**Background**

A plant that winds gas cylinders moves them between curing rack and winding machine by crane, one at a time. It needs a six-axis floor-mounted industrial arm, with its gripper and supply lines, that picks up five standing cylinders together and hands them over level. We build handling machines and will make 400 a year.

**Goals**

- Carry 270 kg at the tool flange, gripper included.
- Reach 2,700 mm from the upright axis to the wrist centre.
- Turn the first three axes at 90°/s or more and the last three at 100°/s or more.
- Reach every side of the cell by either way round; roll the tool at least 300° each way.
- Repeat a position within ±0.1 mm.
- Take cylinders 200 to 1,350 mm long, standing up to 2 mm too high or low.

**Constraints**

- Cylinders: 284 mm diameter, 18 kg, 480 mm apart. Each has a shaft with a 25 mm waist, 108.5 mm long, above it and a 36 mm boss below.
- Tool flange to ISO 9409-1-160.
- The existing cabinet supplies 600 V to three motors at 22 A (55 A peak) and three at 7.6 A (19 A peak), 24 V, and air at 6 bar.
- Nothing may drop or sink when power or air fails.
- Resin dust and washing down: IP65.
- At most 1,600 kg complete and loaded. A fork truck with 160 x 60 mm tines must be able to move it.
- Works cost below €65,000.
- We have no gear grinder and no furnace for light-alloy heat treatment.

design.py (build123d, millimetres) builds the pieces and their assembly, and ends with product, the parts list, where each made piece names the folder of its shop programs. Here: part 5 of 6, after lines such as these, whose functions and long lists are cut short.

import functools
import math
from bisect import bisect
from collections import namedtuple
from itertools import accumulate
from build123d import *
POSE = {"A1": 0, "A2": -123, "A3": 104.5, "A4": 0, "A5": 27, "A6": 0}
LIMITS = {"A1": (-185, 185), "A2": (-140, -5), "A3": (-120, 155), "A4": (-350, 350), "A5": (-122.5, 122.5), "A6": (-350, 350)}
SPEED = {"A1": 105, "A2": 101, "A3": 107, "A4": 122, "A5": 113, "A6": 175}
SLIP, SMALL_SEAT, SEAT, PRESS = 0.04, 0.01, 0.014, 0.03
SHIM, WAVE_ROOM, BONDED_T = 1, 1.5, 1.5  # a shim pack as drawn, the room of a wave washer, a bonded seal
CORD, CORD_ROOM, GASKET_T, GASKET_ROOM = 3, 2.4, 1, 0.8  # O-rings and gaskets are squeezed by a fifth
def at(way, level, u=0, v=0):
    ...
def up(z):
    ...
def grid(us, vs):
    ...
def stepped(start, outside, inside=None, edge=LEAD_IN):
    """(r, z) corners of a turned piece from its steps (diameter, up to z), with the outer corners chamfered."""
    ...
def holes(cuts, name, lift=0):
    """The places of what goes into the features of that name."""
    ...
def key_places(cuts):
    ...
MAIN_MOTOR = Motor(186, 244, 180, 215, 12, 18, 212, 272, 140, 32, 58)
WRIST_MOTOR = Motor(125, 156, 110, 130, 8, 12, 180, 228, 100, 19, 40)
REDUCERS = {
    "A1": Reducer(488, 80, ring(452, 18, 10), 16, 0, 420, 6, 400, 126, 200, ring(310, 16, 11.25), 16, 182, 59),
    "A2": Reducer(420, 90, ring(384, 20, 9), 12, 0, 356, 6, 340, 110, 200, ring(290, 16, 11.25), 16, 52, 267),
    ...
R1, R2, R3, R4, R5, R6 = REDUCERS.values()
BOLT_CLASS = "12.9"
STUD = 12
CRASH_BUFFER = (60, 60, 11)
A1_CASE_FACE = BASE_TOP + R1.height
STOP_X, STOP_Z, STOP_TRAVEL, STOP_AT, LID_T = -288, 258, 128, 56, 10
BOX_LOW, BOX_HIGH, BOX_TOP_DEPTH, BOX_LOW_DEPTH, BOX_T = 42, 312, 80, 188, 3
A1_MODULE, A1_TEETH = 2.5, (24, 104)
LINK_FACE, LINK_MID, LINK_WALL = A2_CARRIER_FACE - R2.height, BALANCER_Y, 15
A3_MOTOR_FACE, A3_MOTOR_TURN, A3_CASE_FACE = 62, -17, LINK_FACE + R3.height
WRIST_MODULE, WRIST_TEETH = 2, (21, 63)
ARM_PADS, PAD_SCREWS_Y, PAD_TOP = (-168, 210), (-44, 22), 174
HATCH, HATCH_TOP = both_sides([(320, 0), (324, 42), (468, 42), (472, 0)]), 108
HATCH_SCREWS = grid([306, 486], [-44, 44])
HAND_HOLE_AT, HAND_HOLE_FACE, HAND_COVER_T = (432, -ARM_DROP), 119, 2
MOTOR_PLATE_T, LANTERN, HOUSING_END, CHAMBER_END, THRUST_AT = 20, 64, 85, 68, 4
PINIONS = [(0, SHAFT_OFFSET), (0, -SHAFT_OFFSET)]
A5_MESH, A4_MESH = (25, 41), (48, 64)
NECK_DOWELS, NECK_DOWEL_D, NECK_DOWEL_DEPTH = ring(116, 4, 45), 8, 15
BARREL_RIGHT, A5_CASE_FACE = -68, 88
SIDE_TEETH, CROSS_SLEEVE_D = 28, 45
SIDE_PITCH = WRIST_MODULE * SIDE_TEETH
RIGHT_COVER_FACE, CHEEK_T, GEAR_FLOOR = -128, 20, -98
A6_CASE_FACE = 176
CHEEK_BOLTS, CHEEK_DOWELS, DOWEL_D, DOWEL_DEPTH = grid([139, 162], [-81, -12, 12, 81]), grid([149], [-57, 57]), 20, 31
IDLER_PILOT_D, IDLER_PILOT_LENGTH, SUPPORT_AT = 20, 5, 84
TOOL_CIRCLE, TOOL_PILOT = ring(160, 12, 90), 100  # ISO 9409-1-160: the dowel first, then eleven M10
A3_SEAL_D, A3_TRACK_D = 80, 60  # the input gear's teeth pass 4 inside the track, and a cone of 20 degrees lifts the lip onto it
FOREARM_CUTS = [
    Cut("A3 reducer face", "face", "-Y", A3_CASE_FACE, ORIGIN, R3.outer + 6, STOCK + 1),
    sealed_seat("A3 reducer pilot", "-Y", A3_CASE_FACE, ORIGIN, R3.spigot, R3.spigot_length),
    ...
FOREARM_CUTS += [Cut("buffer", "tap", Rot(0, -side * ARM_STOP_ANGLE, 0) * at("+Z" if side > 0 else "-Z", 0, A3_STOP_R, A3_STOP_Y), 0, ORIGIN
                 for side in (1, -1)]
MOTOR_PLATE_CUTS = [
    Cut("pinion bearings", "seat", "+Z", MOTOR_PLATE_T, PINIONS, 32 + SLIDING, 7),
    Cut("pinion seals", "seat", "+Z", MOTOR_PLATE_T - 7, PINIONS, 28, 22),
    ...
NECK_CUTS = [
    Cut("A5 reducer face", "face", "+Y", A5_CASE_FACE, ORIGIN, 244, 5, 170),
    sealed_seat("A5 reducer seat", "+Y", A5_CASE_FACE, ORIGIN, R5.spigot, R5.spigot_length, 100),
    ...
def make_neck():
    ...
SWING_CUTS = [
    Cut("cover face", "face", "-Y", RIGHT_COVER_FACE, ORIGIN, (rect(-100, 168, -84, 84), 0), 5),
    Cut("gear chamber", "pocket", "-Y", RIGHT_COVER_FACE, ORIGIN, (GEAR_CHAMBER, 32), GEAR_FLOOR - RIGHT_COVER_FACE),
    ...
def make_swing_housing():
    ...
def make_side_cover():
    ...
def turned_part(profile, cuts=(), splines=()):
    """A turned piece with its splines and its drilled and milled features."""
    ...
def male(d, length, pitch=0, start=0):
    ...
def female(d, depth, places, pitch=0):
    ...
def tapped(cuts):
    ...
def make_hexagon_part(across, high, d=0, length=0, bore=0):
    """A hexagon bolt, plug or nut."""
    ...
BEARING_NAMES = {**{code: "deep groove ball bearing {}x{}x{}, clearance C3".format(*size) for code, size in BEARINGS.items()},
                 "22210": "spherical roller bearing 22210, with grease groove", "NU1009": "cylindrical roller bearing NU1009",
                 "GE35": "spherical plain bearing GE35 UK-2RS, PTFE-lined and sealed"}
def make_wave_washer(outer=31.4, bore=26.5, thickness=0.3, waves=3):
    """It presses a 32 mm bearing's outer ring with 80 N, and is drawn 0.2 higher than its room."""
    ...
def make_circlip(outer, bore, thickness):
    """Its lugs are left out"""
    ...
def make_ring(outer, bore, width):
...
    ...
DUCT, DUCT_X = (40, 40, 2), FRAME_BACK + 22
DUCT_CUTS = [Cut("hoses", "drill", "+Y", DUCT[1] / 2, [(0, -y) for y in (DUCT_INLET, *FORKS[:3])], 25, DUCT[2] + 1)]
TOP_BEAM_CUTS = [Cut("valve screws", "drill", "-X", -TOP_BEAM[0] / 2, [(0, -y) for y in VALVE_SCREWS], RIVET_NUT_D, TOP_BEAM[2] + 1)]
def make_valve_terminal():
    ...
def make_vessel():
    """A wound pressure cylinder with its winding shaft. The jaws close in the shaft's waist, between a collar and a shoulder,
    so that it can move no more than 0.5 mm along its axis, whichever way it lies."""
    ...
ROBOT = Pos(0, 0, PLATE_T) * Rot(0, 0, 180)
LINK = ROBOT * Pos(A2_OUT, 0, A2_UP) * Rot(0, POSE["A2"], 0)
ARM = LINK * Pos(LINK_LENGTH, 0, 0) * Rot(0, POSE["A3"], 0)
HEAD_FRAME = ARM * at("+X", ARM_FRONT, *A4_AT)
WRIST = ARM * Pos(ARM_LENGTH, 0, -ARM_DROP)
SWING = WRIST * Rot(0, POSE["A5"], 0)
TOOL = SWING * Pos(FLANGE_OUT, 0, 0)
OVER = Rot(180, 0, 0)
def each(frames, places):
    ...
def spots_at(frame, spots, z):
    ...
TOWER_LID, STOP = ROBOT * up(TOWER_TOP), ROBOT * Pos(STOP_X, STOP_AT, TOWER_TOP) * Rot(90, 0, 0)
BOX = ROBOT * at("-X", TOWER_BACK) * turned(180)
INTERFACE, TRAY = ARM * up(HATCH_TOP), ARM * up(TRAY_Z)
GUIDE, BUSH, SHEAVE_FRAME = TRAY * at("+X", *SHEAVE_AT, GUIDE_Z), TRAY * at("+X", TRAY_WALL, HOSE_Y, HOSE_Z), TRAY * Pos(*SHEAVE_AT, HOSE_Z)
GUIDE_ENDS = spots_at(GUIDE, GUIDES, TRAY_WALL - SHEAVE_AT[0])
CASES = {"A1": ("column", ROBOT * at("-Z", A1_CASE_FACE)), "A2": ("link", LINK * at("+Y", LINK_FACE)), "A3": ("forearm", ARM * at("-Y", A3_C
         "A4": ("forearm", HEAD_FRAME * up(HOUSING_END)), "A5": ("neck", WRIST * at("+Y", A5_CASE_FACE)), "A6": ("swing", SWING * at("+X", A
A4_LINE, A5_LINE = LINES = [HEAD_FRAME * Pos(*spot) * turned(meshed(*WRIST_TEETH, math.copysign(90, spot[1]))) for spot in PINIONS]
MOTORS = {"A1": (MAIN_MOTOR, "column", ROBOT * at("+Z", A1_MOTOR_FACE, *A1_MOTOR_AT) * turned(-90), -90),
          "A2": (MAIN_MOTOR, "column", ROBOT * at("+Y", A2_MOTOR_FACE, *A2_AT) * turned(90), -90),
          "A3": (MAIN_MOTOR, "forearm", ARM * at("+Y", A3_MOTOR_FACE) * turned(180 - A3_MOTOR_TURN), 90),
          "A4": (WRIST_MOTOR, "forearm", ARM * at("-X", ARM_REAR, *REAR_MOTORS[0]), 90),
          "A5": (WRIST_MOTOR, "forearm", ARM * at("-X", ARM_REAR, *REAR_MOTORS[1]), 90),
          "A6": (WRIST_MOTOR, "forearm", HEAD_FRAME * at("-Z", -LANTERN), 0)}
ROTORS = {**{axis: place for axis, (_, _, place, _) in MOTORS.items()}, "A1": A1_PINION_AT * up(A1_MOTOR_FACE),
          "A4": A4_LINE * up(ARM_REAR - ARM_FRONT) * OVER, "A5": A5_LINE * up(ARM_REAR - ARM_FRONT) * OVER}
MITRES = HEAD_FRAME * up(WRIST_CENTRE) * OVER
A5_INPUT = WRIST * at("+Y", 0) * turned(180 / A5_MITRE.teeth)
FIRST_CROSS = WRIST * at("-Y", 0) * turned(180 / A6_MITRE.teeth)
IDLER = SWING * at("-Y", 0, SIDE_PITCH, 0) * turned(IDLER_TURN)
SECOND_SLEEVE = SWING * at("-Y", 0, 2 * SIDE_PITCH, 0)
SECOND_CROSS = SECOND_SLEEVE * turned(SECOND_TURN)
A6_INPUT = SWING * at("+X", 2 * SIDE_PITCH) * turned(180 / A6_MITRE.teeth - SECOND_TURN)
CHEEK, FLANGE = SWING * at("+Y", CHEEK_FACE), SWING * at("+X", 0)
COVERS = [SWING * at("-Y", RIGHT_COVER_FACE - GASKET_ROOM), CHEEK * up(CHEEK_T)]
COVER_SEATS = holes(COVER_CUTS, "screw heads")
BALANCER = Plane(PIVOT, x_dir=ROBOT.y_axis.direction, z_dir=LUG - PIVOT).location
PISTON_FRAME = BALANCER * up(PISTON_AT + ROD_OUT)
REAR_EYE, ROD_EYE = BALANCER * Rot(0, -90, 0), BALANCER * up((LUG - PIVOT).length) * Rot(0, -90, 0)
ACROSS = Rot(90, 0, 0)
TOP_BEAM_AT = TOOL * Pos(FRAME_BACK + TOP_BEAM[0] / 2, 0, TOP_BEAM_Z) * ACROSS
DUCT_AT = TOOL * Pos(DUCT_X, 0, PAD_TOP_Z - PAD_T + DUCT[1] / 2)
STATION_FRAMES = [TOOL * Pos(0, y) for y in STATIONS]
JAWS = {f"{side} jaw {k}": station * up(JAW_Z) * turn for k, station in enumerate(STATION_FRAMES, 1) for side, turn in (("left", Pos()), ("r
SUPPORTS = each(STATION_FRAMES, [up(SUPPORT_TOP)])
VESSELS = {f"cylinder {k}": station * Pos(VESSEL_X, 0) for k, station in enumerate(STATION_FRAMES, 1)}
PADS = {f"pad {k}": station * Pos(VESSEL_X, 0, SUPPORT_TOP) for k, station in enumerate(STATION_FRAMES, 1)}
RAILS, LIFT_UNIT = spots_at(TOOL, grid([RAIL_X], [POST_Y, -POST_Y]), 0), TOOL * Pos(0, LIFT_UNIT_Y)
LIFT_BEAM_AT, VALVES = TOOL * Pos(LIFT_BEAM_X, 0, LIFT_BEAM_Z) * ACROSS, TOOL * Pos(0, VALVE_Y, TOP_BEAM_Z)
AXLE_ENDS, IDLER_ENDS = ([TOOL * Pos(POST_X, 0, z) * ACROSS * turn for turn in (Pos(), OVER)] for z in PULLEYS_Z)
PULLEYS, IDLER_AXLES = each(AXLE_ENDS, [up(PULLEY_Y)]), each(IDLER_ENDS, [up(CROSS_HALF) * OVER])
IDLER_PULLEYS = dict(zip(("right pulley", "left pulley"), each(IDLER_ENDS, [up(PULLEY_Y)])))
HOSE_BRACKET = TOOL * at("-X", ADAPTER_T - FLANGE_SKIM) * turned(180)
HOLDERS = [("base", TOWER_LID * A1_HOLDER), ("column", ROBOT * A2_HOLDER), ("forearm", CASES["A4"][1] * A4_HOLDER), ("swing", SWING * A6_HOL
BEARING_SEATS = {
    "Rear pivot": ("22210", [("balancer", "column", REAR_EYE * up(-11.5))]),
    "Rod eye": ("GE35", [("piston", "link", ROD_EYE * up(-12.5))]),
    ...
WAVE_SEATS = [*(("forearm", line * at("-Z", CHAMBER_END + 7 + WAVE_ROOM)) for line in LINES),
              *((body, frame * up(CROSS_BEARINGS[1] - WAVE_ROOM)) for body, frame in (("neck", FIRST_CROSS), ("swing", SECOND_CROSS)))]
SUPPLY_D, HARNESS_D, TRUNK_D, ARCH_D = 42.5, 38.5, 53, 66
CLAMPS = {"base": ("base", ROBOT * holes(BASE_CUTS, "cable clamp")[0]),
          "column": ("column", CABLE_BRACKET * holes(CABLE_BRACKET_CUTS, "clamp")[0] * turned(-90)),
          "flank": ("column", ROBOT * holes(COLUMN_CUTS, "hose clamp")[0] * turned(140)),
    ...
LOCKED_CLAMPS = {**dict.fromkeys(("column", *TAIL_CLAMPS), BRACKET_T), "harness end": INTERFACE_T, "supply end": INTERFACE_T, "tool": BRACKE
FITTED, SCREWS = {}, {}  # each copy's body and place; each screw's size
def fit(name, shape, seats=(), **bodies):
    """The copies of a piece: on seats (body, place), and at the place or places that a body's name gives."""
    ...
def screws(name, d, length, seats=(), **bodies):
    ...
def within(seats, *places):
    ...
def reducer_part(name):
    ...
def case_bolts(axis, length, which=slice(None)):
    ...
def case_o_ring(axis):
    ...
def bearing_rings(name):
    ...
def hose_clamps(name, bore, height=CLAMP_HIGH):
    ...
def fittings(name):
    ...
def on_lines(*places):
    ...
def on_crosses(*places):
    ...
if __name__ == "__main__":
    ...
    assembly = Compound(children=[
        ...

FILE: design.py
        *fit("Input housing", turned_part(INPUT_HOUSING, INPUT_HOUSING_CUTS), forearm=HEAD_FRAME),  # Input housing
        *fit("Housing dowel", make_dowel(8, 20), forearm=HEAD_FRAME * holes(INPUT_HOUSING_CUTS, "dowels", -9.5)),  # Housing dowel
        *screws("Housing screw", 6, 90, forearm=HEAD_FRAME * holes(MOTOR_PLATE_CUTS, "housing screws", -8)),  # Housing screw
        *fit("A4 pinion shaft", make_pinion_shaft(A4_MESH), A4_rotor=A4_LINE),  # A4 pinion shaft
        *fit("A5 pinion shaft", make_pinion_shaft(A5_MESH), A5_rotor=A5_LINE),  # A5 pinion shaft
        *fit("Pinion key", make_key(19, 22), on_lines(*key_places(PINION_CUTS))),  # Pinion key
        *bearing_rings("Pinion outer ring"),  # Pinion outer ring
        *bearing_rings("Pinion inner ring"),  # Pinion inner ring
        *fit("Pinion seal", make_seal(28, 19, 7), forearm=spots_at(HEAD_FRAME, PINIONS, -4)),  # Pinion seal
        *fit("A4 wheel", make_splined_gear(A4_WHEEL, WRIST_TEETH[1], A4_MESH, A4_SPLINE.d), A4_input=HEAD_FRAME),  # A4 wheel
        *fit("A5 wheel", make_splined_gear(A5_WHEEL, WRIST_TEETH[1], A5_MESH, TUBE_SPLINES[0].d), A5_tube=HEAD_FRAME),  # A5 wheel
        *reducer_part("A4 reducer case"),  # A4 reducer case
        *reducer_part("A4 reducer carrier"),  # A4 reducer carrier
        *reducer_part("A4 reducer bearing"),  # A4 reducer bearing
        *reducer_part("A4 reducer seal"),  # A4 reducer seal

        *fit("A4 reducer input", make_reducer_input("A4"), A4_input=CASES["A4"][1]),  # A4 reducer input
        *case_bolts("A4", 180),  # A4 case bolt
        *case_o_ring("A4"),  # A4 case O-ring
        *screws("A4 carrier bolt", 10, 100, neck=[CASES["A4"][1] * at("-Z", 11, *spot) for spot in R4.out_bolts]),  # A4 carrier bolt
        *fit("Output ring", turned_part(OUTPUT_RING, OUTPUT_RING_CUTS), neck=HEAD_FRAME),  # Output ring
        *screws("Neck bolt", 12, 45, neck=HEAD_FRAME * holes(OUTPUT_RING_CUTS, "neck bolts", -30)),  # Neck bolt
        *fit("Neck dowel", make_dowel(NECK_DOWEL_D + SMALL_SEAT, 28), neck=WRIST * holes(NECK_CUTS, "neck dowels", 1 - NECK_DOWEL_DEPTH)),  # Neck dowel
        *fit("Neck", make_neck(), neck=WRIST),  # Neck
        *fit("Bearing cartridge", turned_part(CARTRIDGE), neck=HEAD_FRAME),  # Bearing cartridge
        *fit("A5 tube", turned_part(A5_TUBE, splines=TUBE_SPLINES), A5_tube=HEAD_FRAME),  # A5 tube
        *bearing_rings("Tube rear outer ring"),  # Tube rear outer ring
        *bearing_rings("Tube rear inner ring"),  # Tube rear inner ring
        *bearing_rings("Tube front outer ring"),  # Tube front outer ring
        *bearing_rings("Tube front inner ring"),  # Tube front inner ring
        *fit("A5 mitre gear", make_mitre_gear(A5_MITRE), A5_tube=MITRES, A5_input=A5_INPUT),  # A5 mitre gear
        *fit("A5 mitre shim", make_ring(A5_MITRE.hub, A5_MITRE.bore + 0.1, SHIM), within([("A5 tube", MITRES), ("A5 input", A5_INPUT)], up(A5_MITRE.back))),  # A5 mitre shim
        *reducer_part("A5 reducer case"),  # A5 reducer case
        *reducer_part("A5 reducer carrier"),  # A5 reducer carrier
        *reducer_part("A5 reducer bearing"),  # A5 reducer bearing
        *reducer_part("A5 reducer seal"),  # A5 reducer seal
        *fit("A5 reducer input", make_reducer_input("A5"), A5_input=A5_INPUT * up(A5_CASE_FACE)),  # A5 reducer input
        *case_bolts("A5", 30),  # A5 case bolt
        *case_o_ring("A5"),  # A5 case O-ring
        *fit("Swing cheek", make_swing_cheek(), swing=CHEEK),  # Swing cheek
        *screws("A5 carrier bolt", 12, 30, swing=CHEEK * holes(CHEEK_CUTS, "carrier bolts", -12.5)),  # A5 carrier bolt
        *screws("Cheek bolt", 12, 30, swing=CHEEK * holes(CHEEK_CUTS, "cheek bolts", -12.5)),  # Cheek bolt
        *fit("Cheek dowel", make_dowel(DOWEL_D + SEAT, 50), swing=SWING * holes(SWING_CUTS, "cheek dowels", 0.5 - DOWEL_DEPTH)),  # Cheek dowel
        *fit("Swing housing", make_swing_housing(), swing=SWING),  # Swing housing
        *bearing_rings("Support outer ring"),  # Support outer ring
        *bearing_rings("Support inner ring"),  # Support inner ring
        *fit("Support seal", make_seal(68, 52, 7), swing=SWING * at("-Y", 7.5 - SUPPORT_AT)),  # Support seal
        *fit("Cover gasket", make_cover_gasket(), swing=SWING * at("-Y", RIGHT_COVER_FACE)),  # Cover gasket
        *fit("Side cover", make_side_cover(), swing=COVERS),  # Side cover
        *screws("Cover screw", 6, 20, swing=each(COVERS, COVER_SEATS)),  # Cover screw
        *fit("A6 coupling", make_a6_coupling(), A6_rotor=HEAD_FRAME),  # A6 coupling
        *fit("A6 shaft", make_a6_shaft(), A6_rotor=HEAD_FRAME),  # A6 shaft
        *fit("A6 shaft seal", make_seal(22, 12, 7), forearm=HEAD_FRAME * up(THRUST_AT - 10)),  # A6 shaft seal
        *bearing_rings("Thrust outer ring"),  # Thrust outer ring
        *bearing_rings("Thrust inner ring"),  # Thrust inner ring
        *fit("Thrust shim", make_ring(16, 12.1, SHIM), A6_rotor=[HEAD_FRAME * up(z) for z in (THRUST_AT + 8, THRUST_AT - SHIM)]),  # Thrust shim
        *fit("Thrust circlip", make_circlip(15, A6_CLIP_GROOVE[0], 1), A6_rotor=HEAD_FRAME * at("-Z", A6_CLIP_GROOVE[2])),  # Thrust circlip
        *fit("Needle bearing", make_ring(21, 15.03, 12), A5_tube=HEAD_FRAME * up(NEEDLES_AT)),  # Needle bearing
        *fit("A6 mitre gear", make_mitre_gear(A6_MITRE), on_crosses(Pos()), A6_rotor=MITRES, A6_input=A6_INPUT),  # A6 mitre gear
        *fit("A6 mitre shim", make_ring(A6_MITRE.hub, A6_MITRE.bore + 0.1, SHIM), on_crosses(up(A6_MITRE.back)), A6_input=A6_INPUT * up(A6_MITRE.back)),  # A6 mitre shim
        *fit("Trunnion", turned_part(TRUNNION), neck=FIRST_CROSS),  # Trunnion
        *fit("Cross sleeve", turned_part(CROSS_SLEEVE, CROSS_SLEEVE_CUTS), swing=SECOND_SLEEVE),  # Cross sleeve
        *screws("Sleeve screw", 4, 16, swing=SECOND_SLEEVE * holes(CROSS_SLEEVE_CUTS, "screws", -4.5)),  # Sleeve screw
        *fit("Cross shaft", turned_part(CROSS_SHAFT, CROSS_SHAFT_CUTS, CROSS_SPLINES), on_crosses(Pos())),  # Cross shaft
        *bearing_rings("Cross outer ring"),  # Cross outer ring
        *bearing_rings("Cross inner ring"),  # Cross inner ring
        *fit("Wave washer", make_wave_washer(), WAVE_SEATS),  # Wave washer
        *fit("Side gear", make_splined_gear(SIDE_GEAR, SIDE_TEETH, SIDE_MESH, SIDE_SPLINE.d), on_crosses(Pos())),  # Side gear
        *fit("Side gear washer", make_ring(18, 6.4, 1.6), on_crosses(up(SIDE_GEAR_END))),  # Side gear washer
        *screws("Side gear screw", 6, 12, on_crosses(up(SIDE_GEAR_END + 1.6))),  # Side gear screw
        *fit("Idler pin", turned_part(IDLER_PIN), swing=IDLER),  # Idler pin
        *fit("Idler pin washer", make_ring(16, 6.4, 1.5), swing=IDLER * up(IDLER_TOP + 0.1)),  # Idler pin washer
        *screws("Idler pin screw", 6, 40, swing=IDLER * up(IDLER_TOP + 1.6)),  # Idler pin screw
        *fit("Idler gear", make_idler_gear(), idler=IDLER),  # Idler gear
        *bearing_rings("Idler outer ring"),  # Idler outer ring
        *bearing_rings("Idler inner ring"),  # Idler inner ring
        *reducer_part("A6 reducer case"),  # A6 reducer case
        *reducer_part("A6 reducer carrier"),  # A6 reducer carrier
        *reducer_part("A6 reducer bearing"),  # A6 reducer bearing
        *reducer_part("A6 reducer seal"),  # A6 reducer seal
        *fit("A6 reducer input", make_reducer_input("A6"), A6_input=A6_INPUT * up(A6_CASE_FACE - 2 * SIDE_PITCH)),  # A6 reducer input
        *case_bolts("A6", 30),  # A6 case bolt
        *case_o_ring("A6"),  # A6 case O-ring
        *fit("Tool flange", turned_part(TOOL_FLANGE, TOOL_FLANGE_CUTS), flange=FLANGE),  # Tool flange
        *screws("A6 carrier bolt", 10, 30, flange=FLANGE * holes(TOOL_FLANGE_CUTS, "carrier bolts", -12)),  # A6 carrier bolt
        *fit("Oil plug", make_oil_plug(), fittings("oil plug")),  # Oil plug
        *fit("Gauge holder", make_gauge_holder(), HOLDERS),  # Gauge holder
        *screws("Holder screw", 5, 50, within(HOLDERS, *holes(HOLDER_CUTS, "screws"))),  # Holder screw
        *fit("Gauge cartridge", make_gauge_cartridge(), fittings("gauge")),  # Gauge cartridge
        *hose_clamps("Trunk clamp", TRUNK_D),  # Trunk clamp
        *hose_clamps("Arch clamp", ARCH_D),  # Arch clamp
        *hose_clamps("Harness clamp", HARNESS_D),  # Harness clamp
        *hose_clamps("Supply clamp", SUPPLY_D),  # Supply clamp
        *fit("Hatch gasket", make_hatch_gasket(), forearm=ARM * up(HATCH_TOP - GASKET_ROOM)),  # Hatch gasket
        *fit("Interface plate", make_interface_plate(), forearm=INTERFACE),  # Interface plate
        *screws("Interface screw", 8, 20, forearm=spots_at(INTERFACE, HATCH_SCREWS, INTERFACE_T)),  # Interface screw
        *fit("Hand hole gasket", make_hand_hole_gasket(), forearm=ARM * at("+Y", HAND_HOLE_FACE, *HAND_HOLE_AT)),  # Hand hole gasket
        *fit("Hand hole cover", make_hand_cover(), forearm=ARM * at("+Y", HAND_HOLE_FACE + GASKET_ROOM, *HAND_HOLE_AT)),  # Hand hole cover
        *screws("Hand cover screw", 4, 10, forearm=ARM * holes(FOREARM_CUTS, "hand cover screws", GASKET_ROOM + HAND_COVER_T)),  # Hand cover screw
        *fit("Grommet", turned_part(stepped(-3, [(46, 0), (40.2, INTERFACE_T), (48, INTERFACE_T + 3)], [(30, INTERFACE_T + 3)])), forearm=INTERFACE * Pos(*HATCH_GROMMET)),  # Grommet
        *fit("Interface socket", make_bulkhead(20, INTERFACE_T), forearm=INTERFACE * holes(INTERFACE_CUTS, "sockets")),  # Interface socket
        *fit("Air coupling", make_air_coupling(), forearm=INTERFACE * Pos(*INTERFACE_SOCKETS["air"], COUPLING_THREAD - 22)),  # Air coupling
        *fit("Loop guard", make_loop_guard(), forearm=INTERFACE * up(-3)),  # Loop guard
        *screws("Guard screw", 5, 8, forearm=INTERFACE * holes(INTERFACE_CUTS, "guard screws", 3)),  # Guard screw
        *fit("Junction box", make_junction_box(), forearm=INTERFACE),  # Junction box
        *screws("Junction screw", 6, 16, forearm=spots_at(INTERFACE, JUNCTION_SCREWS, INTERFACE_T)),  # Junction screw
        *fit("Retractor spacer", make_retractor_spacer(), forearm=spots_at(ARM, grid(ARM_PADS, [0]), PAD_TOP)),  # Retractor spacer
        *fit("Retractor tray", make_retractor_tray(), forearm=TRAY),  # Retractor tray
        *screws("Retractor screw", 10, 60, forearm=spots_at(TRAY, grid(ARM_PADS, PAD_SCREWS_Y), TRAY_T)),  # Retractor screw
        *hose_clamps("Inlet clamp", HOSE_D, HOSE_Z - TRAY_T),  # Inlet clamp
        *fit("Clamp nut", make_hexagon_part(16, 8.4, bore=10), forearm=[CLAMPS[name][1] * at("-Z", -TRAY_T) for name in ("inlet", "tray")]),  # Clamp nut
        *fit("Lock nut", make_hexagon_part(16, 5, bore=10), [(CLAMPS[name][0], CLAMPS[name][1] * at("-Z", -wall)) for name, wall in LOCKED_CLAMPS.items()]),  # Lock nut
        *fit("Tray nut", make_rivet_nut(), forearm=TRAY * holes(TRAY_CUTS, "hood screws")),  # Tray nut
        *fit("Hose bush", turned_part(HOSE_BUSH, BUSH_CUTS), forearm=BUSH),  # Hose bush
        *screws("Bush screw", 5, 16, forearm=BUSH * holes(BUSH_CUTS, "screws", TRAY_T)),  # Bush screw
        *fit("Wear strip", make_wear_strip(), forearm=TRAY),  # Wear strip
        *screws("Strip screw", 8, 20, forearm=TRAY * holes(STRIP_CUTS, "screws", TRAY_T)),  # Strip screw
        *fit("Guide post", make_guide_post(), forearm=TRAY * Pos(*GUIDE_POST_AT, TRAY_T)),  # Guide post
        *fit("Slider stop", make_slider_stop(), forearm=TRAY * Pos(*SLIDER_STOP_AT, TRAY_T)),  # Slider stop
        *fit("Guide rod", make_guide_rod(), forearm=each(GUIDE_ENDS, [up(-GUIDE_LENGTH)])),  # Guide rod
        *screws("Guide screw", 8, 20, forearm=[*each(GUIDE_ENDS, [up(TRAY_T)]), *(TRAY * at("-Z", 0, *spot) for spot in (GUIDE_POST_AT, SLIDER_STOP_AT))]),  # Guide screw
        *fit("Hose slider", make_hose_slider(), slider=GUIDE),  # Hose slider
        *fit("Sheave pin", make_sheave_pin(), slider=SHEAVE_FRAME),  # Sheave pin
        *fit("Hose sheave", make_hose_sheave(), sheave=SHEAVE_FRAME),  # Hose sheave
        *fit("Sheave washer", make_ring(24, 8.4, 2), slider=SHEAVE_FRAME * holes(SHEAVE_PIN_CUTS, "screw")),  # Sheave washer
        *screws("Sheave screw", 8, 16, slider=SHEAVE_FRAME * holes(SHEAVE_PIN_CUTS, "screw", 2)),  # Sheave screw
        *fit("Protector ring", make_protector_ring(), slider=[ARM * Plane(spot, z_dir=Vector(PROTECTORS[1]) - PROTECTORS[0]).location for spot in PROTECTORS]),  # Protector ring
        *fit("Retractor spring", make_retractor_spring(), forearm=spots_at(GUIDE, GUIDES, SPRING_SEAT)),  # Retractor spring
        *fit("Retractor hood", make_retractor_hood(), forearm=TRAY * up(RETRACTOR_HIGH)),  # Retractor hood
        *fit("Retractor band", make_retractor_band(), forearm=spots_at(TRAY, grid(BAND_AT, [0]), RETRACTOR_HIGH + HOOD_T)),  # Retractor band
        *screws("Hood screw", 5, 12, forearm=TRAY * holes(TRAY_CUTS, "hood screws", HOOD_T + 1)),  # Hood screw
        *fit("Tool dowel", make_dowel(10, 45), flange=FLANGE * holes(TOOL_FLANGE_CUTS, "tool dowel", -9.5)),  # Tool dowel
        *fit("Tool adapter", turned_part(ADAPTER, ADAPTER_CUTS), flange=TOOL * at("+X", 0)),  # Tool adapter
        *fit("Flange plate", make_flange_plate(), flange=TOOL * at("+X", ADAPTER_T)),  # Flange plate
        *screws("Tool screw", 10, 55, flange=spots_at(TOOL * at("+X", FRAME_BACK), TOOL_CIRCLE[1:], 0)),  # Tool screw
        *fit("Hose bracket", make_hose_bracket(), flange=HOSE_BRACKET),  # Hose bracket
        *screws("Hose bracket screw", 8, 16, flange=TOOL * at("+X", ADAPTER_T) * holes(FLANGE_PLATE_CUTS, "bracket screws", BRACKET_T)),  # Hose bracket screw
        *fit("Top beam", make_box_tube(TOP_BEAM, -TOP_BEAM_HALF, TOP_BEAM_HALF, TOP_BEAM_CUTS), flange=TOP_BEAM_AT),  # Top beam
        *fit("Beam cap", make_beam_cap(), flange=[TOP_BEAM_AT * turn * up(TOP_BEAM_HALF) for turn in (Pos(), OVER)]),  # Beam cap
        *fit("Post", make_box_tube(POST, POST_LOW, POST_TOP, POST_CUTS), flange=spots_at(TOOL, grid([POST_X], [POST_Y, -POST_Y]), 0)),  # Post
        *fit("Cross beam", make_box_tube(CROSS_BEAM, -CROSS_HALF, CROSS_HALF), flange=[TOOL * Pos(POST_X, 0, z) * ACROSS for z in CROSS_BEAMS_Z]),  # Cross beam
        *fit("Hose duct", make_box_tube(DUCT, -TOP_BEAM_HALF, TOP_BEAM_HALF, DUCT_CUTS), flange=DUCT_AT * ACROSS),  # Hose duct
        *fit("Station pad", make_station_pad(), flange=each(STATION_FRAMES, [up(PAD_TOP_Z - PAD_T)])),  # Station pad
        *fit("Station block", make_station_block(), flange=STATION_FRAMES),  # Station block
        *screws("Block screw", 8, 20, flange=each(STATION_FRAMES, up(PAD_TOP_Z - PAD_T) * holes(PAD_CUTS, "block screws"))),  # Block screw
        *fit("Gripper body", make_gripper_body(), flange=STATION_FRAMES),  # Gripper body
        *fit("Gripper slide", make_gripper_slide(), JAWS.items()),  # Gripper slide
        *screws("Gripper screw", 8, 50, flange=each(STATION_FRAMES, holes(GRIPPER_CUTS, "screws", -13))),  # Gripper screw
        *fit("Finger", make_finger(), JAWS.items()),  # Finger
        *screws("Finger screw", 8, 25, within(JAWS.items(), *holes(FINGER_CUTS, "screws", -11)[:2])),  # Finger screw
        *fit("Jaw", make_jaw(), JAWS.items()),  # Jaw
        *screws("Jaw screw", 8, 30, within(JAWS.items(), holes(FINGER_CUTS, "screws", -11)[2])),  # Jaw screw
        *fit("Valve terminal", make_valve_terminal(), flange=VALVES),  # Valve terminal
        *fit("Valve nut", make_rivet_nut(), flange=TOP_BEAM_AT * holes(TOP_BEAM_CUTS, "valve screws")),  # Valve nut
        *screws("Valve screw", 5, 25, flange=TOP_BEAM_AT * holes(TOP_BEAM_CUTS, "valve screws", 12)),  # Valve screw
        *fit("Rail pad", make_rail_pad(), flange=each(RAILS, [Pos(-RAIL_SEAT, 0)])),  # Rail pad
        *fit("Rail", make_rail(), flange=RAILS),  # Rail

        *fit("Rail carriage", make_rail_carriage(), lift=each(RAILS, [up(LIFT_BEAM_Z)])),  # Rail carriage
        *screws("Rail screw", 5, 16, flange=each(RAILS, holes(RAIL_CUTS, "screws", -8.5))),  # Rail screw
        *fit("Lift unit", make_lift_unit(), flange=LIFT_UNIT),  # Lift unit
        *fit("Lift carriage", make_lift_carriage(), lift=LIFT_UNIT * up(LIFT_BEAM_Z)),  # Lift carriage
        *screws("Lift unit screw", 5, 50, flange=LIFT_UNIT * holes(LIFT_UNIT_CUTS, "screws", -36)),  # Lift unit screw
        *fit("Lift beam", make_box_tube(LIFT_BEAM, -LIFT_BEAM_HALF, LIFT_BEAM_HALF, LIFT_BEAM_CUTS), lift=LIFT_BEAM_AT),  # Lift beam
        *screws("Lift beam screw", 5, 10, lift=LIFT_BEAM_AT * holes(LIFT_BEAM_CUTS, "driver holes", LIFT_BEAM[2] - LIFT_BEAM[0])),  # Lift beam screw
        *fit("Support arm", make_support_arm(), lift=SUPPORTS),  # Support arm
        *screws("Support screw", 8, 20, lift=LIFT_BEAM_AT * holes(LIFT_BEAM_CUTS, "rear driver holes", LIFT_BEAM[2] - LIFT_BEAM[0])),  # Support screw
        *fit("Support pad", make_support_pad(), PADS.items()),  # Support pad
        *fit("Pad spring", make_pad_spring(), lift=each(SUPPORTS, holes(SUPPORT_CUTS, "springs", -SPRING_POCKET))),  # Pad spring
        *fit("Pad circlip", make_circlip(58, PAD_GROOVE[0], 2), within(PADS.items(), at("-Z", PAD_GROOVE[2]))),  # Pad circlip
        *fit("Level axle", turned_part(stepped(-AXLE_HALF, [(AXLE_D, AXLE_HALF)], edge=0)), level_axle=AXLE_ENDS[0]),  # Level axle
        *fit("Axle bush", turned_part(AXLE_BUSH), flange=each(AXLE_ENDS, [up(CROSS_HALF) * OVER])),  # Axle bush
        *fit("Pulley", make_pulley(), level_axle=PULLEYS),  # Pulley
        *fit("Pulley screw", make_set_screw(6, 10), level_axle=each(PULLEYS, holes(PULLEY_CUTS, "set screw"))),  # Pulley screw
        *fit("Idler axle", turned_part(IDLER_AXLE, IDLER_AXLE_CUTS), flange=IDLER_AXLES),  # Idler axle
        *fit("Idler pulley", make_pulley([]), IDLER_PULLEYS.items()),  # Idler pulley
        *fit("Idler washer", make_ring(24, 8.4, 2), flange=each(IDLER_AXLES, holes(IDLER_AXLE_CUTS, "screw"))),  # Idler washer
        *screws("Idler screw", 8, 16, flange=each(IDLER_AXLES, holes(IDLER_AXLE_CUTS, "screw", 2))),  # Idler screw
        *fit("Level belt", make_level_belt(), flange=[TOOL * Pos(POST_X, y, sum(PULLEYS_Z) / 2) * ACROSS for y in (-PULLEY_Y, PULLEY_Y)]),  # Level belt
        *fit("Belt clamp", make_belt_clamp(), lift=spots_at(TOOL, grid([0], [-PULLEY_Y, PULLEY_Y]), LIFT_BEAM_Z)),  # Belt clamp
        *fit("Pressure vessel", make_vessel(), VESSELS.items()),  # Pressure vessel
    ])


# ================================================================ the product
def copies(*names):
    return [copy for name in names for copy in FITTED if name in (copy, copy.rsplit("-", 1)[0])]


def carried(name, *bodies):
    return [copy for copy in copies(name) if FITTED[copy][0] in bodies]


def point(frame, *spot):
    return [round(v, 4) for v in (frame * Pos(*spot)).position]


def heading(frame, *way):
    return [round(v, 6) for v in (frame * Pos(*(way or (0, 0, 1)))).position - frame.position]


def motor_copies(axis):
    kind, k = ("Main", "Wrist")[axis > "A3"], (int(axis[1]) - 1) % 3 + 1
    return [f"{axis} motor-1", *(f"{kind} motor {part}-{k}" for part in ("stator", "rotor", "brake", "resolver")), *(f"{kind} motor bearing-{2 * k - n}" for n in (1, 0))]


def reducer_copies(axis):
    return copies(*(f"{axis} reducer {part}" for part in ("case", "carrier", "bearing", "seal")))


def rings(name, *numbers):
    return [f"{name} {side} ring-{k}" for k in numbers or [1] for side in ("outer", "inner")]


# ---------------------------------------------------------------- pieces
ORANGE, BLACK_PAINT, WHITE, BEIGE = "#e8590c paint", "#17181a paint", "#ecebe6 paint", "#e6dfcc paint"
IRON, CAST_ALU, ALU, ALU_HARD, ALU_SHEET = "ductile iron", "aluminium A356", "aluminium 6061-T6", "aluminium 7075-T6", "aluminium 5052-H32"
S235, S355, C45, ALLOY, GEAR_STEEL = "mild steel S235", "structural steel S355", "steel C45", "alloy steel 42CrMo4", "case-hardening steel 16MnCr5"
ACETAL, RUBBER = "acetal (POM)", "rubber NBR"
# The castings in A356 come from the foundry solution treated and aged (T6, 185 MPa), for which the shop has no step
MADE = [  # material, finish, pieces
    (IRON, BLACK_PAINT, ["Base", "Rod gland"]),
    (IRON, "steel", ["Piston"]),
    (IRON, ORANGE, ["Rotating column", "Link arm", "Neck"]),
    (CAST_ALU, ORANGE, ["Forearm", "Motor plate", "Swing housing", "Side cover"]),
    (CAST_ALU, BLACK_PAINT, ["Resolver box"]),
    (ALU_HARD, ORANGE, ["Swing cheek"]),
    (ALU_HARD, BLACK_PAINT, ["Output ring"]),
    (ALU, ORANGE, ["Input housing"]),
    (ALU, BLACK_PAINT, ["Retractor spacer"]),
    (CAST_ALU, BEIGE, ["Station block"]),
    (ALU, "aluminium", ["Bearing cartridge", "Tool adapter", "Finger", "Jaw", "Lift beam", "Support arm", "Guide post", "Gauge holder"]),
    (ALU_SHEET, BLACK_PAINT, ["Resolver lid", "Retractor hood", "Loop guard", "Hand hole cover", "Cable pan"]),
    (S235, BLACK_PAINT, ["Stop cap", "Connector box", "Box side", "Box rim", "Connector panel", "Cable bracket", "Tail bracket",
                         "Interface plate", "Retractor tray", "Hose bracket"]),
    (S235, "zinc steel", ["Retractor band"]),
    (S235, ORANGE, ["Flange plate", "Beam cap", "Hose duct", "Station pad"]),
    (S355, "dark grey paint", ["Floor plate"]),
    (S355, BLACK_PAINT, ["Tower lid", "Rear eye", "Barrel foot", "Barrel", "Manifold", "Rod eye"]),
    (S355, ORANGE, ["Top beam", "Post", "Rail pad", "Cross beam", "Idler axle"]),
    (S355, "steel", ["Cable tube", "Pivot spacer", "Eye spacer"]),
    (C45, "steel", ["Trunnion", "Cross sleeve", "Guide rod", "Slider stop", "Sheave pin", "Level axle"]),
    (C45, "blackened steel", ["Tool flange"]),
    (ALLOY, "steel", ["A5 tube", "Cross shaft", "Idler pin", "Connecting shaft", "Coupling"]),
    (ALLOY, "blackened steel", ["Rear pin", "Front pin"]),
    (ALLOY, BLACK_PAINT, ["Trailing stop"]),
    (ALLOY, ORANGE, ["Stop lug"]),
    (ALLOY, "chrome", ["Piston rod"]),
    (GEAR_STEEL, "steel", ["A1 wheel", "A1 pinion", "A4 pinion shaft", "A5 pinion shaft", "A4 wheel", "A5 wheel", "A6 shaft", "Side gear", "Idler gear"]),
    (ACETAL, "black plastic", ["Hose bush", "Hose slider", "Hose sheave", "Wear strip", "Axle bush", "Support pad", "Tube liner", "Glide sheet"]),
    (RUBBER, "black rubber", ["Resolver gasket", "Cover gasket", "Panel gasket", "Hatch gasket", "Hand hole gasket"]),
    ("spring steel", "steel", ["Retractor spring", "Pad spring"]),
    ("foam", "black rubber", ["Tunnel seal"]),
    ("FR4", "green", ["Resolver board"]),
]
PLANNED = {"Piston rod": {"threads": [male(d, end - start, pitch, end) for d, pitch, start, end in ROD_THREADS]},
           "Piston": {"threads": female(20, PISTON_T - 10, [up(PISTON_T - 10)], 1.5)}, "Rod eye": {"threads": tapped(ROD_EYE_CUTS)}}
MOTOR_NAMES = {MAIN_MOTOR: "AC servo motor 600 V 36 N m 22 A, with resolver and 24 V holding brake of 60 N m",
               WRIST_MOTOR: "AC servo motor 600 V 11 N m 7.6 A, with resolver and 24 V holding brake of 18 N m"}
MOTOR_GRAMS = {MAIN_MOTOR: dict(case=6200, stator=9400, rotor=6000, brake=3600, resolver=300, bearing=280),
               WRIST_MOTOR: dict(case=2600, stator=2400, rotor=2700, brake=1500, resolver=300, bearing=100)}
RIVET_NUTS = {"Panel nut": "Connector panel", "Tray nut": "Retractor tray", "Valve nut": "Top beam"}


def bought(name, finish="steel", **more):
    return {"bought": name, "finish": finish, **more}


def lip_seal(size, compound="NBR"):
    return bought(f"radial shaft seal {size} {compound}", "black rubber", material=f"rubber {compound}")


def o_ring(bore, cord=CORD):
    return bought(f"ORING {bore}x{cord}", "black rubber", material=RUBBER)


def drive_pieces():
    found = {}
    for axis, (motor, *_) in MOTORS.items():
        name, grams = MOTOR_NAMES[motor], MOTOR_GRAMS[motor]
        found[f"{axis} motor"] = bought(name, BLACK_PAINT, grams=grams["case"])
        for part in list(grams)[1:]:
            found[f"{'Main' if motor is MAIN_MOTOR else 'Wrist'} motor {part}"] = bought(name, "copper" if part == "stator" else "steel", grams=grams[part])
        reducer = REDUCERS[axis]
        name = f"cycloidal reducer {reducer.outer} mm, ratio {reducer.ratio}, with main bearings"
        found |= {f"{axis} reducer case": bought(name, ORANGE, material="cast iron", threads=tapped(CASE_CUTS.get(axis, []))),
                  f"{axis} reducer carrier": bought(name, BLACK_PAINT, material="cast iron", threads=tapped(carrier_cuts(reducer))),
                  f"{axis} reducer input": bought(name, material=GEAR_STEEL, threads=tapped(A1_INPUT_CUTS * (axis == "A1"))),
                  f"{axis} reducer bearing": bought(name, material="bearing steel 100Cr6"), f"{axis} reducer seal": bought(name, "black rubber", material=RUBBER)}
        found[f"{axis} case O-ring"] = o_ring(reducer.spigot - 2 * CORD)
        if motor is MAIN_MOTOR:
            found[f"{axis} carrier O-ring"] = o_ring(reducer.pilot - 2 * CORD)
    found["Main motor rotor"]["threads"] = tapped(ROTOR_CUTS)
    return found | {f"{name} {side} ring": bought(BEARING_NAMES[code]) for name, (code, _) in BEARING_SEATS.items() for side in ("outer", "inner")}


def pieces():
    gripper, guide = "rack and pinion gripping cylinder, opened by air, 2 x 16 stroke, 600 N, with jaw switch", "profile rail guide, size 20"
    lift = f"rodless air cylinder, bore 50, stroke {LIFT_TRAVEL[1] - LIFT_TRAVEL[0]:g}, double-acting, with sprung holding brake, position sensor and floating yoke"
    return {
        **{name: {"folder": name.lower().replace(" ", "_"), "material": material, "finish": finish, **PLANNED.get(name, {})} for material, finish, names in MADE for name in names},
        **{name: bought(f"ISO4762 M{d}x{length}" + f" {BOLT_CLASS}" * name.endswith("bolt"), "blackened steel") for name, (d, length) in SCREWS.items()},
        **drive_pieces(),
        "Anchor": bought("resin anchor M20 with nut and washer", "zinc steel", hosted=True),
        "Foot bolt": bought("ISO4017 M24x60", "blackened steel"), "Foot washer": bought("ISO7089 M24", "blackened steel"),
        "Pinion washer": bought("hardened heavy washer 13 x 37 x 6"), "Clamp nut": bought("ISO4032 M10"), "Lock nut": bought("ISO4035 M10"),
        "Sealing washer": bought("copper sealing washer 6.7 x 11 x 1", "copper"), "Idler washer": bought("large washer 8.4 x 24 x 2"),
        "Earth stud": bought("earthing bolt M8 with contact teeth and nut", "brass", threads=[male(8, 16)]), "Earth nut": bought("ISO4032 M8"),
        **{name: bought("flush blind rivet nut M5", "zinc steel", threads=female(5, 7, [up(-4)])) for name in RIVET_NUTS},
        "Locating pin": bought("ISO2338 20x40"), "Housing dowel": bought("ISO2338 8x20"), "Tool dowel": bought("ISO2338 10x45"),
        "Cheek dowel": bought("hardened dowel pin ISO 8734 20 m6 x 50"), "Idler pin washer": bought("hardened washer 6.4 x 16 x 1.5"),
        "Coupling screw": bought("ISO4026 M6x6"), "Pulley screw": bought("ISO4026 M6x10"), "Sheave washer": bought("large washer 8.4 x 24 x 2"),
        "Pinion key": bought("parallel key DIN 6885 6x6x22"), "Needle bearing": bought("drawn cup needle bearing HK1512"),
        "A5 mitre gear": bought("ground mitre gear, module 2, 32 teeth, splined bore", material=GEAR_STEEL),
        "A6 mitre gear": bought("ground mitre gear, module 2, 20 teeth, splined bore", material=GEAR_STEEL),
        "A6 coupling": bought("sleeve coupling, keyed 19 / splined 12"),
        **{name: bought(f"shim pack {size} x {SHIM}, steel leaves of 0.05") for name, size in {"A5 mitre shim": "30 x 37", "A6 mitre shim": "15 x 20", "Thrust shim": "12 x 16"}.items()},
        **{name: bought(f"circlip {size}", "blackened steel", material="spring steel", flexible=True)
           for name, size in {"Thrust circlip": "DIN 471 12x1", "Pad circlip": "DIN 471 50x2", "Eye circlip": "DIN 472 55x2"}.items()},
        "Wave washer": bought("bearing preload wave washer 26.5 x 31.4 x 0.3, 3 high when free", material="spring steel", flexible=True),
        "Protector ring": bought("rubber wear protector for corrugated conduit 40, two half shells", "black rubber", material="rubber"),
        "Side gear washer": bought("hardened large washer 6.4 x 18 x 1.6"), "Neck dowel": bought("hardened dowel pin ISO 8734 8 m6 x 28"),
        "Accumulator seal": bought("bonded sealing washer M18, steel with NBR lip, 400 bar", "zinc steel"),
        "Port seal": bought("bonded sealing washer M12, steel with NBR lip, 400 bar", "zinc steel"),
        "Tube seal": lip_seal("120x150x12"), "A3 shaft seal": lip_seal(f"{A3_TRACK_D}x{A3_SEAL_D}x8", "FKM"), "Pinion seal": lip_seal("19x28x7"), "A6 shaft seal": lip_seal("12x22x7"),
        "Support seal": lip_seal("52x68x7"), "Rod seal": bought("hydraulic rod seal 36x46x10, polyurethane U-cup, 400 bar", "blue rubber", material="TPU"),
        "Motor O-ring": o_ring(MAIN_MOTOR.pilot - 2 * CORD), "Gland O-ring": o_ring(60), "Rod O-ring": o_ring(22.5, 2),
        "Back-up ring": bought("spiral back-up ring 60.2 x 65 x 1.4, PTFE band", "white plastic", material="PTFE", flexible=True),
        "Shaft cushion": bought("cellular polyurethane washer {1} x {0} x {2}".format(*SHAFT_CUSHION), "black rubber", material="foam"),
        "Piston seal": bought("hydraulic piston seal 63x53x8, polyurethane U-cup, 400 bar", "blue rubber", material="TPU"),
        "Guide band": bought("piston guide band 5.5 x 1.5, bronze-filled PTFE strip", "brown plastic", material="PTFE", flexible=True),
        "Rod bush": bought("wrapped plain bush 36x40x20, PTFE-lined", "bronze"), "Rod wiper": bought("rod wiper seal 36x46x7 NBR", "black rubber", material=RUBBER),
        "Outer pivot seal": lip_seal("62x90x10"), "Inner pivot seal": lip_seal("62x80x10"),
        "Grease nipple": bought("grease nipple DIN 71412 M8x1", "zinc steel", threads=[male(8, 5.5, 1)]),
        "Rupture disc": bought("rupture disc plug M12x1.5, 300 bar", "zinc steel", threads=[male(12, 11, 1.5)]),
        "Buffer": bought("cellular polyurethane buffer 42 x 30 with M10 stud", "#e4dcc4 plastic", material="rubber", threads=[male(10, STUD)]),
        "Crash buffer": bought("crash buffer 60 x 60 with M10 stud, steel folding tube in polyurethane, 150 kN over 42 mm", "#e4dcc4 plastic", grams=420,
                               threads=[male(10, CRASH_BUFFER[2])]),
        "Lifting ring": bought("swivel load ring M16", "#e0457b paint", material=ALLOY, threads=[male(16, 24)]),
        "Oil plug": bought("taper plug DIN 906 M16x1.5 with thread sealant", "zinc steel", threads=[male(16, 10, 1.5, 2)]),
        "Gauge cartridge": bought("mastering gauge cartridge M8 with cap", "zinc steel", threads=[male(8, 16)]),
        "Core plug": bought("sealing plug 42", "black rubber", material=RUBBER), "Grommet": bought("cable grommet 40 / 30", "black rubber", material=RUBBER),
        "Tooling plug": bought("sealing plug 9", "black rubber", material=RUBBER),
        "Accumulator": bought("diaphragm accumulator 0.9 l, 330 bar, nitrogen", BLACK_PAINT, grams=4200, threads=[male(18, 14, 1.5)]),
        "Fill valve": bought("hydraulic fill and bleed valve M12x1.5", "zinc steel", threads=[male(12, 11, 1.5)]),
        "Pressure gauge": bought("pressure gauge 400 bar, back entry M12x1.5", "stainless steel", grams=150, threads=[male(12, 11, 1.5)]),
        "Motor connector": bought("heavy-duty bulkhead connector, 36 poles, 40 A", "grey paint", grams=550),
        "Panel socket": bought("round bulkhead coupling M20x1", "nickel", grams=70, threads=[male(20, BOX_T + 6, 1)]),
        "Interface socket": bought("round bulkhead coupling M20x1, long", "nickel", grams=70, threads=[male(20, INTERFACE_T + 22, 1)]),
        "Air coupling": bought("quick coupling M20x1 for air hose 16", "brass", grams=130, threads=female(20, COUPLING_THREAD, [Pos()], 1)),
        "Cable gland": bought("EMC cable gland M16x1.5, which clamps the screen", "nickel", grams=25, threads=[male(16, 8, 1.5)]),
        **{name: bought(f"hinged conduit clamp {size} with M10 stud", "black plastic", material="PA6", threads=[male(10, STUD)])
           for name, size in {"Trunk clamp": TRUNK_D, "Arch clamp": ARCH_D, "Harness clamp": HARNESS_D, "Supply clamp": SUPPLY_D, "Inlet clamp": f"{HOSE_D}, tall,"}.items()},
        "Junction box": bought("junction box 24 V with fuse", "#b4b6b8 paint", grams=700, threads=tapped(JUNCTION_CUTS)),
        "Gripper body": bought(gripper, "aluminium", grams=1500), "Gripper slide": bought(gripper, grams=200, threads=tapped(SLIDE_CUTS)),
        "Rail": bought(guide, grams=3400), "Rail carriage": bought(guide, grams=400, threads=tapped(RAIL_CARRIAGE_CUTS)),
        "Lift unit": bought(lift, WHITE, grams=10500), "Lift carriage": bought(lift, WHITE, grams=1300, threads=tapped(LIFT_CARRIAGE_CUTS)),
        "Level belt": bought("polyurethane timing belt 25 AT5, open-ended", "white rubber", material="rubber", flexible=True),
        "Belt clamp": bought("belt end clamp 25 AT5 with tensioning screw", "zinc steel", threads=tapped(BELT_CLAMP_CUTS)),
        "Pulley": bought("timing pulley 25 AT5, 48 teeth, bore 20", "aluminium", material=ALU, threads=tapped(PULLEY_CUTS)),
        "Idler pulley": bought("timing idler 25 AT5, 48 teeth, with plain bush 20", "aluminium", material=ALU),
        "Valve terminal": bought("valve terminal 24 V 10 W, six 3/2 valves and one 5/3, eight inputs, pressure switches, fieldbus", "dark grey plastic", grams=1600),
        "Pressure vessel": bought("wound pressure cylinder on its winding shaft", "#dde6da plastic", grams=18000, prop=True),
    }


# ---------------------------------------------------------------- joins
def joined(how, these, those):
    """Each of these copies with one of those, in turn."""
    these, those = (copies(*names.split(", ")) for names in (these, those))
    return [[copy, those[k % len(those)], how] for k, copy in enumerate(these)]


def joins():
    """Every screw, and each end of the piston rod, is set with thread locker. The bolted faces between motor plate and input housing,
    on both sides of the output ring, and of the rear motors and the wrist on the forearm take flange sealant. The hatch's grommet is filled
    with soft sealing compound, pressed in between its wires. None of the three is drawn or listed"""
    welds = [("Rear eye, Barrel", "Barrel foot"), ("Manifold", "Barrel"), ("Beam cap, Post, Hose duct, Station pad, Flange plate", "Top beam"),
             ("Cross beam", "Post-1"), ("Cross beam", "Post-2"), ("Flange plate", "Cross beam-1"),
             ("Idler axle", "Post-2, Post-1"), ("Rail pad", "Post"), ("Box side, Box rim", "Connector box"), ("Box side", "Box rim")]
    presses = [("Locating pin, Cable tube", "Base"), ("Tube liner", "Cable tube"), ("Tube seal", "Rotating column"), ("Core plug", "Link arm"), ("A3 shaft seal, Tooling plug", "Forearm"),
               ("Rod seal, Rod bush, Rod wiper", "Rod gland"), ("Rear pivot outer ring, Outer pivot seal, Inner pivot seal", "Rear eye"),
               ("Rod eye outer ring", "Rod eye"), ("Neck dowel", "Neck"), ("Neck dowel", "Output ring"),
               ("Pinion seal, A6 shaft seal, Thrust outer ring", "Motor plate"), ("Pinion inner ring", "A4 pinion shaft, A5 pinion shaft"),
               ("A4 wheel", "A4 reducer input"), ("A5 wheel, Tube rear inner ring, Tube front inner ring, Needle bearing, A5 mitre gear-1", "A5 tube"),
               ("Tube front outer ring", "Bearing cartridge"), ("A5 mitre gear-2", "A5 reducer input"),
               ("A6 mitre gear", "Cross shaft, A6 shaft, A6 reducer input"), ("Trunnion", "Neck"),
               ("Cross inner ring", "Cross shaft"), ("Cheek dowel, Support seal, Support outer ring", "Swing housing"), ("Support inner ring", "Trunnion"),
               ("Idler outer ring", "Idler gear"), ("A6 coupling", "Wrist motor rotor-3"), ("Tool dowel", "Tool flange"),
               ("Cheek dowel", "Swing cheek"), ("Housing dowel", "Input housing"), ("Axle bush", "Post-2, Post-1"), ("Sheave pin", "Hose slider")]
    bonds = [("Tunnel seal", "Base")]
    return [join for how, pairs in (("weld", welds), ("press", presses), ("glue", bonds), ("crimp", RIVET_NUTS.items())) for pair in pairs for join in joined(how, *pair)]


# ---------------------------------------------------------------- joints, gearing and drives
AXES = {"A1": ("base", "column", ROBOT * up(A1_CASE_FACE - 40)), "A2": ("column", "link", LINK * at("+Y", LINK_FACE + 40)), "A3": ("link", "forearm", ARM * at("+Y", A3_CASE_FACE - 40)),
        "A4": ("forearm", "neck", CASES["A4"][1] * up(40)), "A5": ("neck", "swing", CASES["A5"][1]), "A6": ("swing", "flange", CASES["A6"][1])}
MOTOR_TORQUE, EFFICIENCY = {MAIN_MOTOR: (36, 90), WRIST_MOTOR: (11, 27)}, 0.85  # N m without end and at peak
FIRST_STAGE = {"A1": A1_TEETH[1] / A1_TEETH[0], "A4": WRIST_TEETH[1] / WRIST_TEETH[0], "A5": WRIST_TEETH[1] / WRIST_TEETH[0]}
PULLEY_TURN = 360 / math.pi / (PULLEY_D + BELT_T)  # degrees to a millimetre of lift


def joint(kind, name, on, frame, moves=None, **more):
    return {"name": name, "type": kind, "on": on, "moves": moves or name, "at": point(frame), "axis": heading(frame), **more}


def joints():
    shafts = {"A1 input": ("column", AXES["A1"][2]), "A1 rotor": ("column", ROTORS["A1"]), "A2 rotor": ("column", ROTORS["A2"]), "A3 rotor": ("forearm", ROTORS["A3"]),
              "A4 input": ("forearm", CASES["A4"][1]), "A4 rotor": ("forearm", A4_LINE), "A5 input": ("neck", CASES["A5"][1]), "A5 tube": ("neck", HEAD_FRAME * up(TUBE_BEARING)),
              "A5 rotor": ("forearm", A5_LINE), "A6 input": ("swing", CASES["A6"][1]), "second cross": ("swing", SECOND_CROSS), "idler": ("swing", IDLER),
              "first cross": ("neck", FIRST_CROSS), "A6 rotor": ("neck", HEAD_FRAME)}
    empty, let_go = dict.fromkeys(VESSELS, TAKE_OUT), {"lift": -50, **{jaw: JAW_STROKE for jaw in JAWS if "left" in jaw}}
    paid_out = {"after": {"slider": SLIDER_TRAVEL}}  # the two rolling axes wind the hose round the wrist, and draw it out of the retractor
    return [*(joint("hinge", axis, on, frame, moves, range=[limit - POSE[axis] for limit in LIMITS[axis]], **(paid_out if axis in ("A4", "A6") else {}))
              for axis, (on, moves, frame) in AXES.items()),
            *(joint("hinge", name, on, frame) for name, (on, frame) in shafts.items()),
            joint("hinge", "balancer", "column", REAR_EYE), joint("slide", "piston", "balancer", PISTON_FRAME),
            # The load that moves the stop is the column's lug, near the ends of A1; that of the slider is the hose's pull
            joint("slide", "stop", "base", STOP * OVER, range=[-STOP_TRAVEL - STOP_AT, STOP_TRAVEL - STOP_AT], holds_by="load"),
            joint("slide", "slider", "forearm", GUIDE, range=[0, SLIDER_TRAVEL], holds_by="load"),
            joint("hinge", "sheave", "slider", SHEAVE_FRAME, range=[0, round(360 * SLIDER_TRAVEL / math.pi / (INLET_Y - HOSE_Y))], holds_by="load"),  # it rolls on the hose
            joint("slide", "lift", "flange", LIFT_UNIT * up(LIFT_BEAM_Z), range=list(LIFT_TRAVEL), holds_by=["Lift unit-1", "Lift carriage-1"], after=empty),
            *(joint("slide", name, "flange", vessel * at("+X", 0, 0, JAW_Z), range=[0, TAKE_OUT], comes_out=True, after=let_go) for name, vessel in VESSELS.items()),
            *(joint("hinge", name, "flange", place, axis=heading(AXLE_ENDS[0]), range=[PULLEY_TURN * end for end in LIFT_TRAVEL])
              for name, place in {"level axle": AXLE_ENDS[0], **IDLER_PULLEYS}.items()),
            *(joint("slide", name, "lift", pad, range=[-PAD_FLOAT, PAD_FLOAT], after=empty) for name, pad in PADS.items()),
            *(joint("slide", name, "flange", jaw * at("+Y", 0, GRIPPER_FRONT - 18, 0), range=[0, JAW_STROKE]) for name, jaw in JAWS.items())]


def couple(follows, drive, ratio, *between, **more):
    return {"follows": follows, "drive": drive, "ratio": ratio, "between": copies(*between), **more}


def couples():
    """The wrist is coupled: the controller turns the A5 motor along with A4, and the A6 motor along with A4 and A5."""
    def reducer(axis, follows, sense):
        return couple(follows, axis, sense * REDUCERS[axis].ratio, f"{axis} reducer input", f"{axis} reducer {'case' if axis < 'A4' else 'carrier'}", unit=True)

    return [reducer("A1", "A1 input", 1), couple("A1 rotor", "A1 input", -FIRST_STAGE["A1"], "A1 pinion", "A1 wheel"),
            reducer("A2", "A2 rotor", -1), reducer("A3", "A3 rotor", -1),
            reducer("A4", "A4 input", -1), couple("A4 rotor", "A4 input", -FIRST_STAGE["A4"], "A4 pinion shaft", "A4 wheel"),
            reducer("A5", "A5 input", 1), couple("A5 tube", "A5 input", 1, "A5 mitre gear"), couple("A5 rotor", "A5 tube", -FIRST_STAGE["A5"], "A5 pinion shaft", "A5 wheel"),
            reducer("A6", "A6 input", 1), couple("second cross", "A6 input", -1, "A6 mitre gear-2", "A6 mitre gear-4"),
            couple("idler", "second cross", -1, "Idler gear", "Side gear-2"), couple("first cross", "idler", -1, "Side gear-1", "Idler gear"),
            couple("A6 rotor", "first cross", 1, "A6 mitre gear-3", "A6 mitre gear-1"),
            *(couple(f"right jaw {k}", f"left jaw {k}", 1, f"Gripper slide-{2 * k}", f"Gripper slide-{2 * k - 1}", unit=True) for k in range(1, 6)),
            # The belt clamp is no wheel: it holds the belt's two ends, and moves them with the lifting beam
            {"follows": "level axle", "drive": "lift", "ratio": PULLEY_TURN, "between": ["Pulley-1", "Belt clamp-1"], "belt": "Level belt-1"},
            *({"follows": name, "drive": "level axle", "between": [f"Idler pulley-{k}", f"Pulley-{k}"], "belt": f"Level belt-{k}"} for k, name in enumerate(IDLER_PULLEYS, 1))]

def springs():
    seats = zip(copies("Pad spring"), (name for name in PADS for _ in PAD_SPRINGS))
    return [*({"copy": copy, "from": ["slider", point(FITTED[copy][1])], "to": ["forearm", point(FITTED[copy][1], 0, 0, SPRING["fitted_length"])]} for copy in copies("Retractor spring")),
            *({"copy": copy, "from": ["lift", point(FITTED[copy][1])], "to": [pad, point(FITTED[copy][1], 0, 0, PAD_SPRING["fitted_length"])]} for copy, pad in seats)]


def drives():
    def geared(axis):
        rated, peak = (round(torque * EFFICIENCY * REDUCERS[axis].ratio * FIRST_STAGE.get(axis, 1) - 5, -1) for torque in MOTOR_TORQUE[MOTORS[axis][0]])
        return {"joint": axis, "by": motor_copies(axis)[1:3], "rated": rated, "peak": peak, "speed": SPEED[axis], "brake": True,
                **({"with": "A4"} if axis > "A4" else {})}  # the A6 motor turns with A5 as well

    return [*map(geared, AXES), {"joint": "lift", "by": ["Lift unit-1", "Lift carriage-1"], "rated": 1100, "peak": 1170, "speed": 150, "brake": True},
            *({"joint": f"left jaw {k}", "by": [f"Gripper body-{k}", f"Gripper slide-{2 * k - 1}"], "rated": 600, "peak": 600, "speed": 80} for k in range(1, 6))]


# ---------------------------------------------------------------- order of assembly
def way_in(frame, moves):
    """moves: from the place outward, in that frame; a number is a move along its z."""
    path = [heading(frame, *(move if isinstance(move, tuple) else (0, 0, move))) for move in moves]
    length = math.hypot(*path[0])
    return {"path": path} if len(path) > 1 else {"from": [round(v / length, 5) + 0.0 for v in path[0]], "travel": round(length)}


def put(names, *moves):
    """Each copy comes in along the moves in its own frame; those that come the same way share a step."""
    steps = {}
    for copy in copies(*(names.split(", ") if isinstance(names, str) else names)):
        way = way_in(FITTED[copy][1], moves or [SCREWS[copy.rsplit("-", 1)[0]][1] + 2])
        steps.setdefault(str(way), {"put": [], **way})["put"].append(copy)
    return list(steps.values())


def group(name, frame, moves, *steps, **more):
    return [{"group": name, "steps": sum(steps, [])}, {"put": ["@" + name], **way_in(frame, moves), **more}]


def gauge_holder(k):
    return [*put(f"Gauge holder-{k}", 10), *put(f"Holder screw-{2 * k - 1}, Holder screw-{2 * k}"), *put(f"Gauge cartridge-{k + 2}", 24)]


def main_motor(axis, *gear):
    k = int(axis[1])
    return [*group(f"{axis} motor with gear", MOTORS[axis][2], [450], put(motor_copies(axis), 10), put(f"Motor O-ring-{k}", -70), *gear), *put(f"{axis} motor screw", 300)]


def column_order():
    return [
        *put("Base", 10), *put(carried("Oil plug", "base"), 40), *put("Cable tube", 130), *put("A1 carrier O-ring", -220),
        *group("column", ROBOT, [250], put(reducer_copies("A1") + ["A1 reducer input"], 10), put("A1 wheel", 40), put("A1 wheel screw"),
               group("column with seal", ROBOT, [60], put("Rotating column", 10), put("Tube seal", -60), put("A1 case O-ring", 20)),
               put("A1 case bolt"), put("Stop lug", 60), put("Stop lug bolt")),
        *put("A1 carrier bolt", 260), *put("Tube liner", 700), *put("Trunk clamp-1", 200),
        *group("stop unit", ROBOT, [14, (0, 520, 0)], put("Trailing stop", 10), put("Crash buffer", 30), put("Tower lid", 20),
               put("Stop cap", 10), put("Stop cap screw"), gauge_holder(1)),
        *put("Tower lid screw"), *put("Tunnel seal", -70),
        *group("box", BOX, [30], put("Connector box", 10), put("Box side-1", -10), put("Box side-2", 10), put("Box rim", 10)), *put("Connector box screw"), *put("Earth stud-1", 20),
        *put("Cable bracket", 8, (0, 30, 0), 330), *put("Cable bracket screw"), *main_motor("A1", put("A1 pinion", -60), put("Pinion washer", 30), put("Pinion screw", 100)),
        *put("Trunk clamp-2", 14, (200, 0, 0)), *put("Lock nut-1", 8, (300, 0, 0)), *put("Lifting ring, Oil plug-1, Oil plug-2, Arch clamp-1", 40), *put("Flank screw"), *gauge_holder(2),
        *group("tail", ROBOT, [(-400, 0, 0)], put("Tail bracket", 10), put("Resolver box", 20), put("Sealing washer", 60), put("Resolver box screw", 60), put("Resolver board", 50),
               put("Board screw", 50), put("Cable gland", 20), put("Arch clamp-2, Harness clamp-1, Supply clamp-1", 20), put("Lock nut-2, Lock nut-3, Lock nut-4", 10)),
        *put("Tail bracket screw")]


def arm_order():
    return [
        *put("A2 carrier O-ring", -20),
        *group("link arm", LINK, [(0, -160, 0)], put("Link arm", 10), put("A2 case O-ring", 80), put(reducer_copies("A2"), 100), put("A2 case bolt"),
               put("Buffer-1, Buffer-2, Core plug, Gauge cartridge-1, Supply clamp-2, Supply clamp-3", 20),
               put("Harness clamp-2, Harness clamp-4, Oil plug-3, Oil plug-4, Oil plug-5, Oil plug-6", 150)),
        *put("A2 carrier bolt", 350), *main_motor("A2", put("A2 reducer input", -60), put("Input gear screw-1", 120)),
        *group("counterbalance", BALANCER, [-110, (-160, 0, 0)], put("Barrel", 10), put("Manifold", MANIFOLD_T + 10), put("Barrel foot", -10), put("Rear eye", (-10, 0, 0)),
               group("piston", BALANCER, [300], put("Piston rod", 10), put("Rod O-ring", -40), put("Piston", -40), put("Piston seal", -30),
                     [{"put": copies("Guide band"), "in_place": "wound"}]),
               group("gland", BALANCER, [240], put("Rod gland", 10), put("Rod seal", 20), put("Rod bush", 30), put("Rod wiper", 20), put("Gland O-ring", -20),
                     [{"put": copies("Back-up ring"), "in_place": "wound"}]), put("Gland screw"),
               put("Rod eye", (40, 0, 0)), put(rings("Rod eye"), 40), put("Eye circlip", 20), put("Eye spacer", -20),
               put(rings("Rear pivot"), 50), put("Outer pivot seal, Inner pivot seal", 20), put("Pivot spacer", -30),
               put("Port seal", 10), put("Fill valve, Pressure gauge, Rupture disc, Grease nipple", 20),
               turn={"at": point(ROD_EYE), "axis": heading(ROD_EYE), "angle": -12}),
        *put("Rear pin", 130), *put("Rear pin screw", 160), *put("Front pin", 130), *put("Front pin screw"), *put("Accumulator seal", 20, (-200, 0, 0)), *put("Accumulator", 20, (-200, 0, 0)),
        *put("A3 carrier O-ring", -80),
        *group("forearm", ARM, [(0, 120, 0)], put("Forearm", 10), put("A3 shaft seal, Tooling plug", 30), put("A3 case O-ring", 90),
               put(reducer_copies("A3"), 100), put("A3 case bolt"), put("Buffer-3, Buffer-4", 20)),
        *put("A3 carrier bolt", 170), *main_motor("A3", put("A3 reducer input", 60), put("Input gear screw-2", 230))]


def cross_drive(k, frame, housing):
    """All that is pressed goes on at the bench, where the shaft's other end is backed."""
    return group(f"cross drive {k}", frame, [130], put(f"Cross shaft-{k}", 10), put(rings("Cross", k), -30), put(f"A6 mitre shim-{k}", -20), put(f"A6 mitre gear-{k}", -20),
                 put(housing, 100), put(f"Wave washer-{k + 2}", 40), put(rings("Cross", k + 2), 40))


def pinion(k, shaft):
    return put(f"Wave washer-{k}", 70) + group(f"pinion {k}", HEAD_FRAME, [-70], put(shaft, 10), put(rings("Pinion", k), 20), put(rings("Pinion", k + 2), -80))
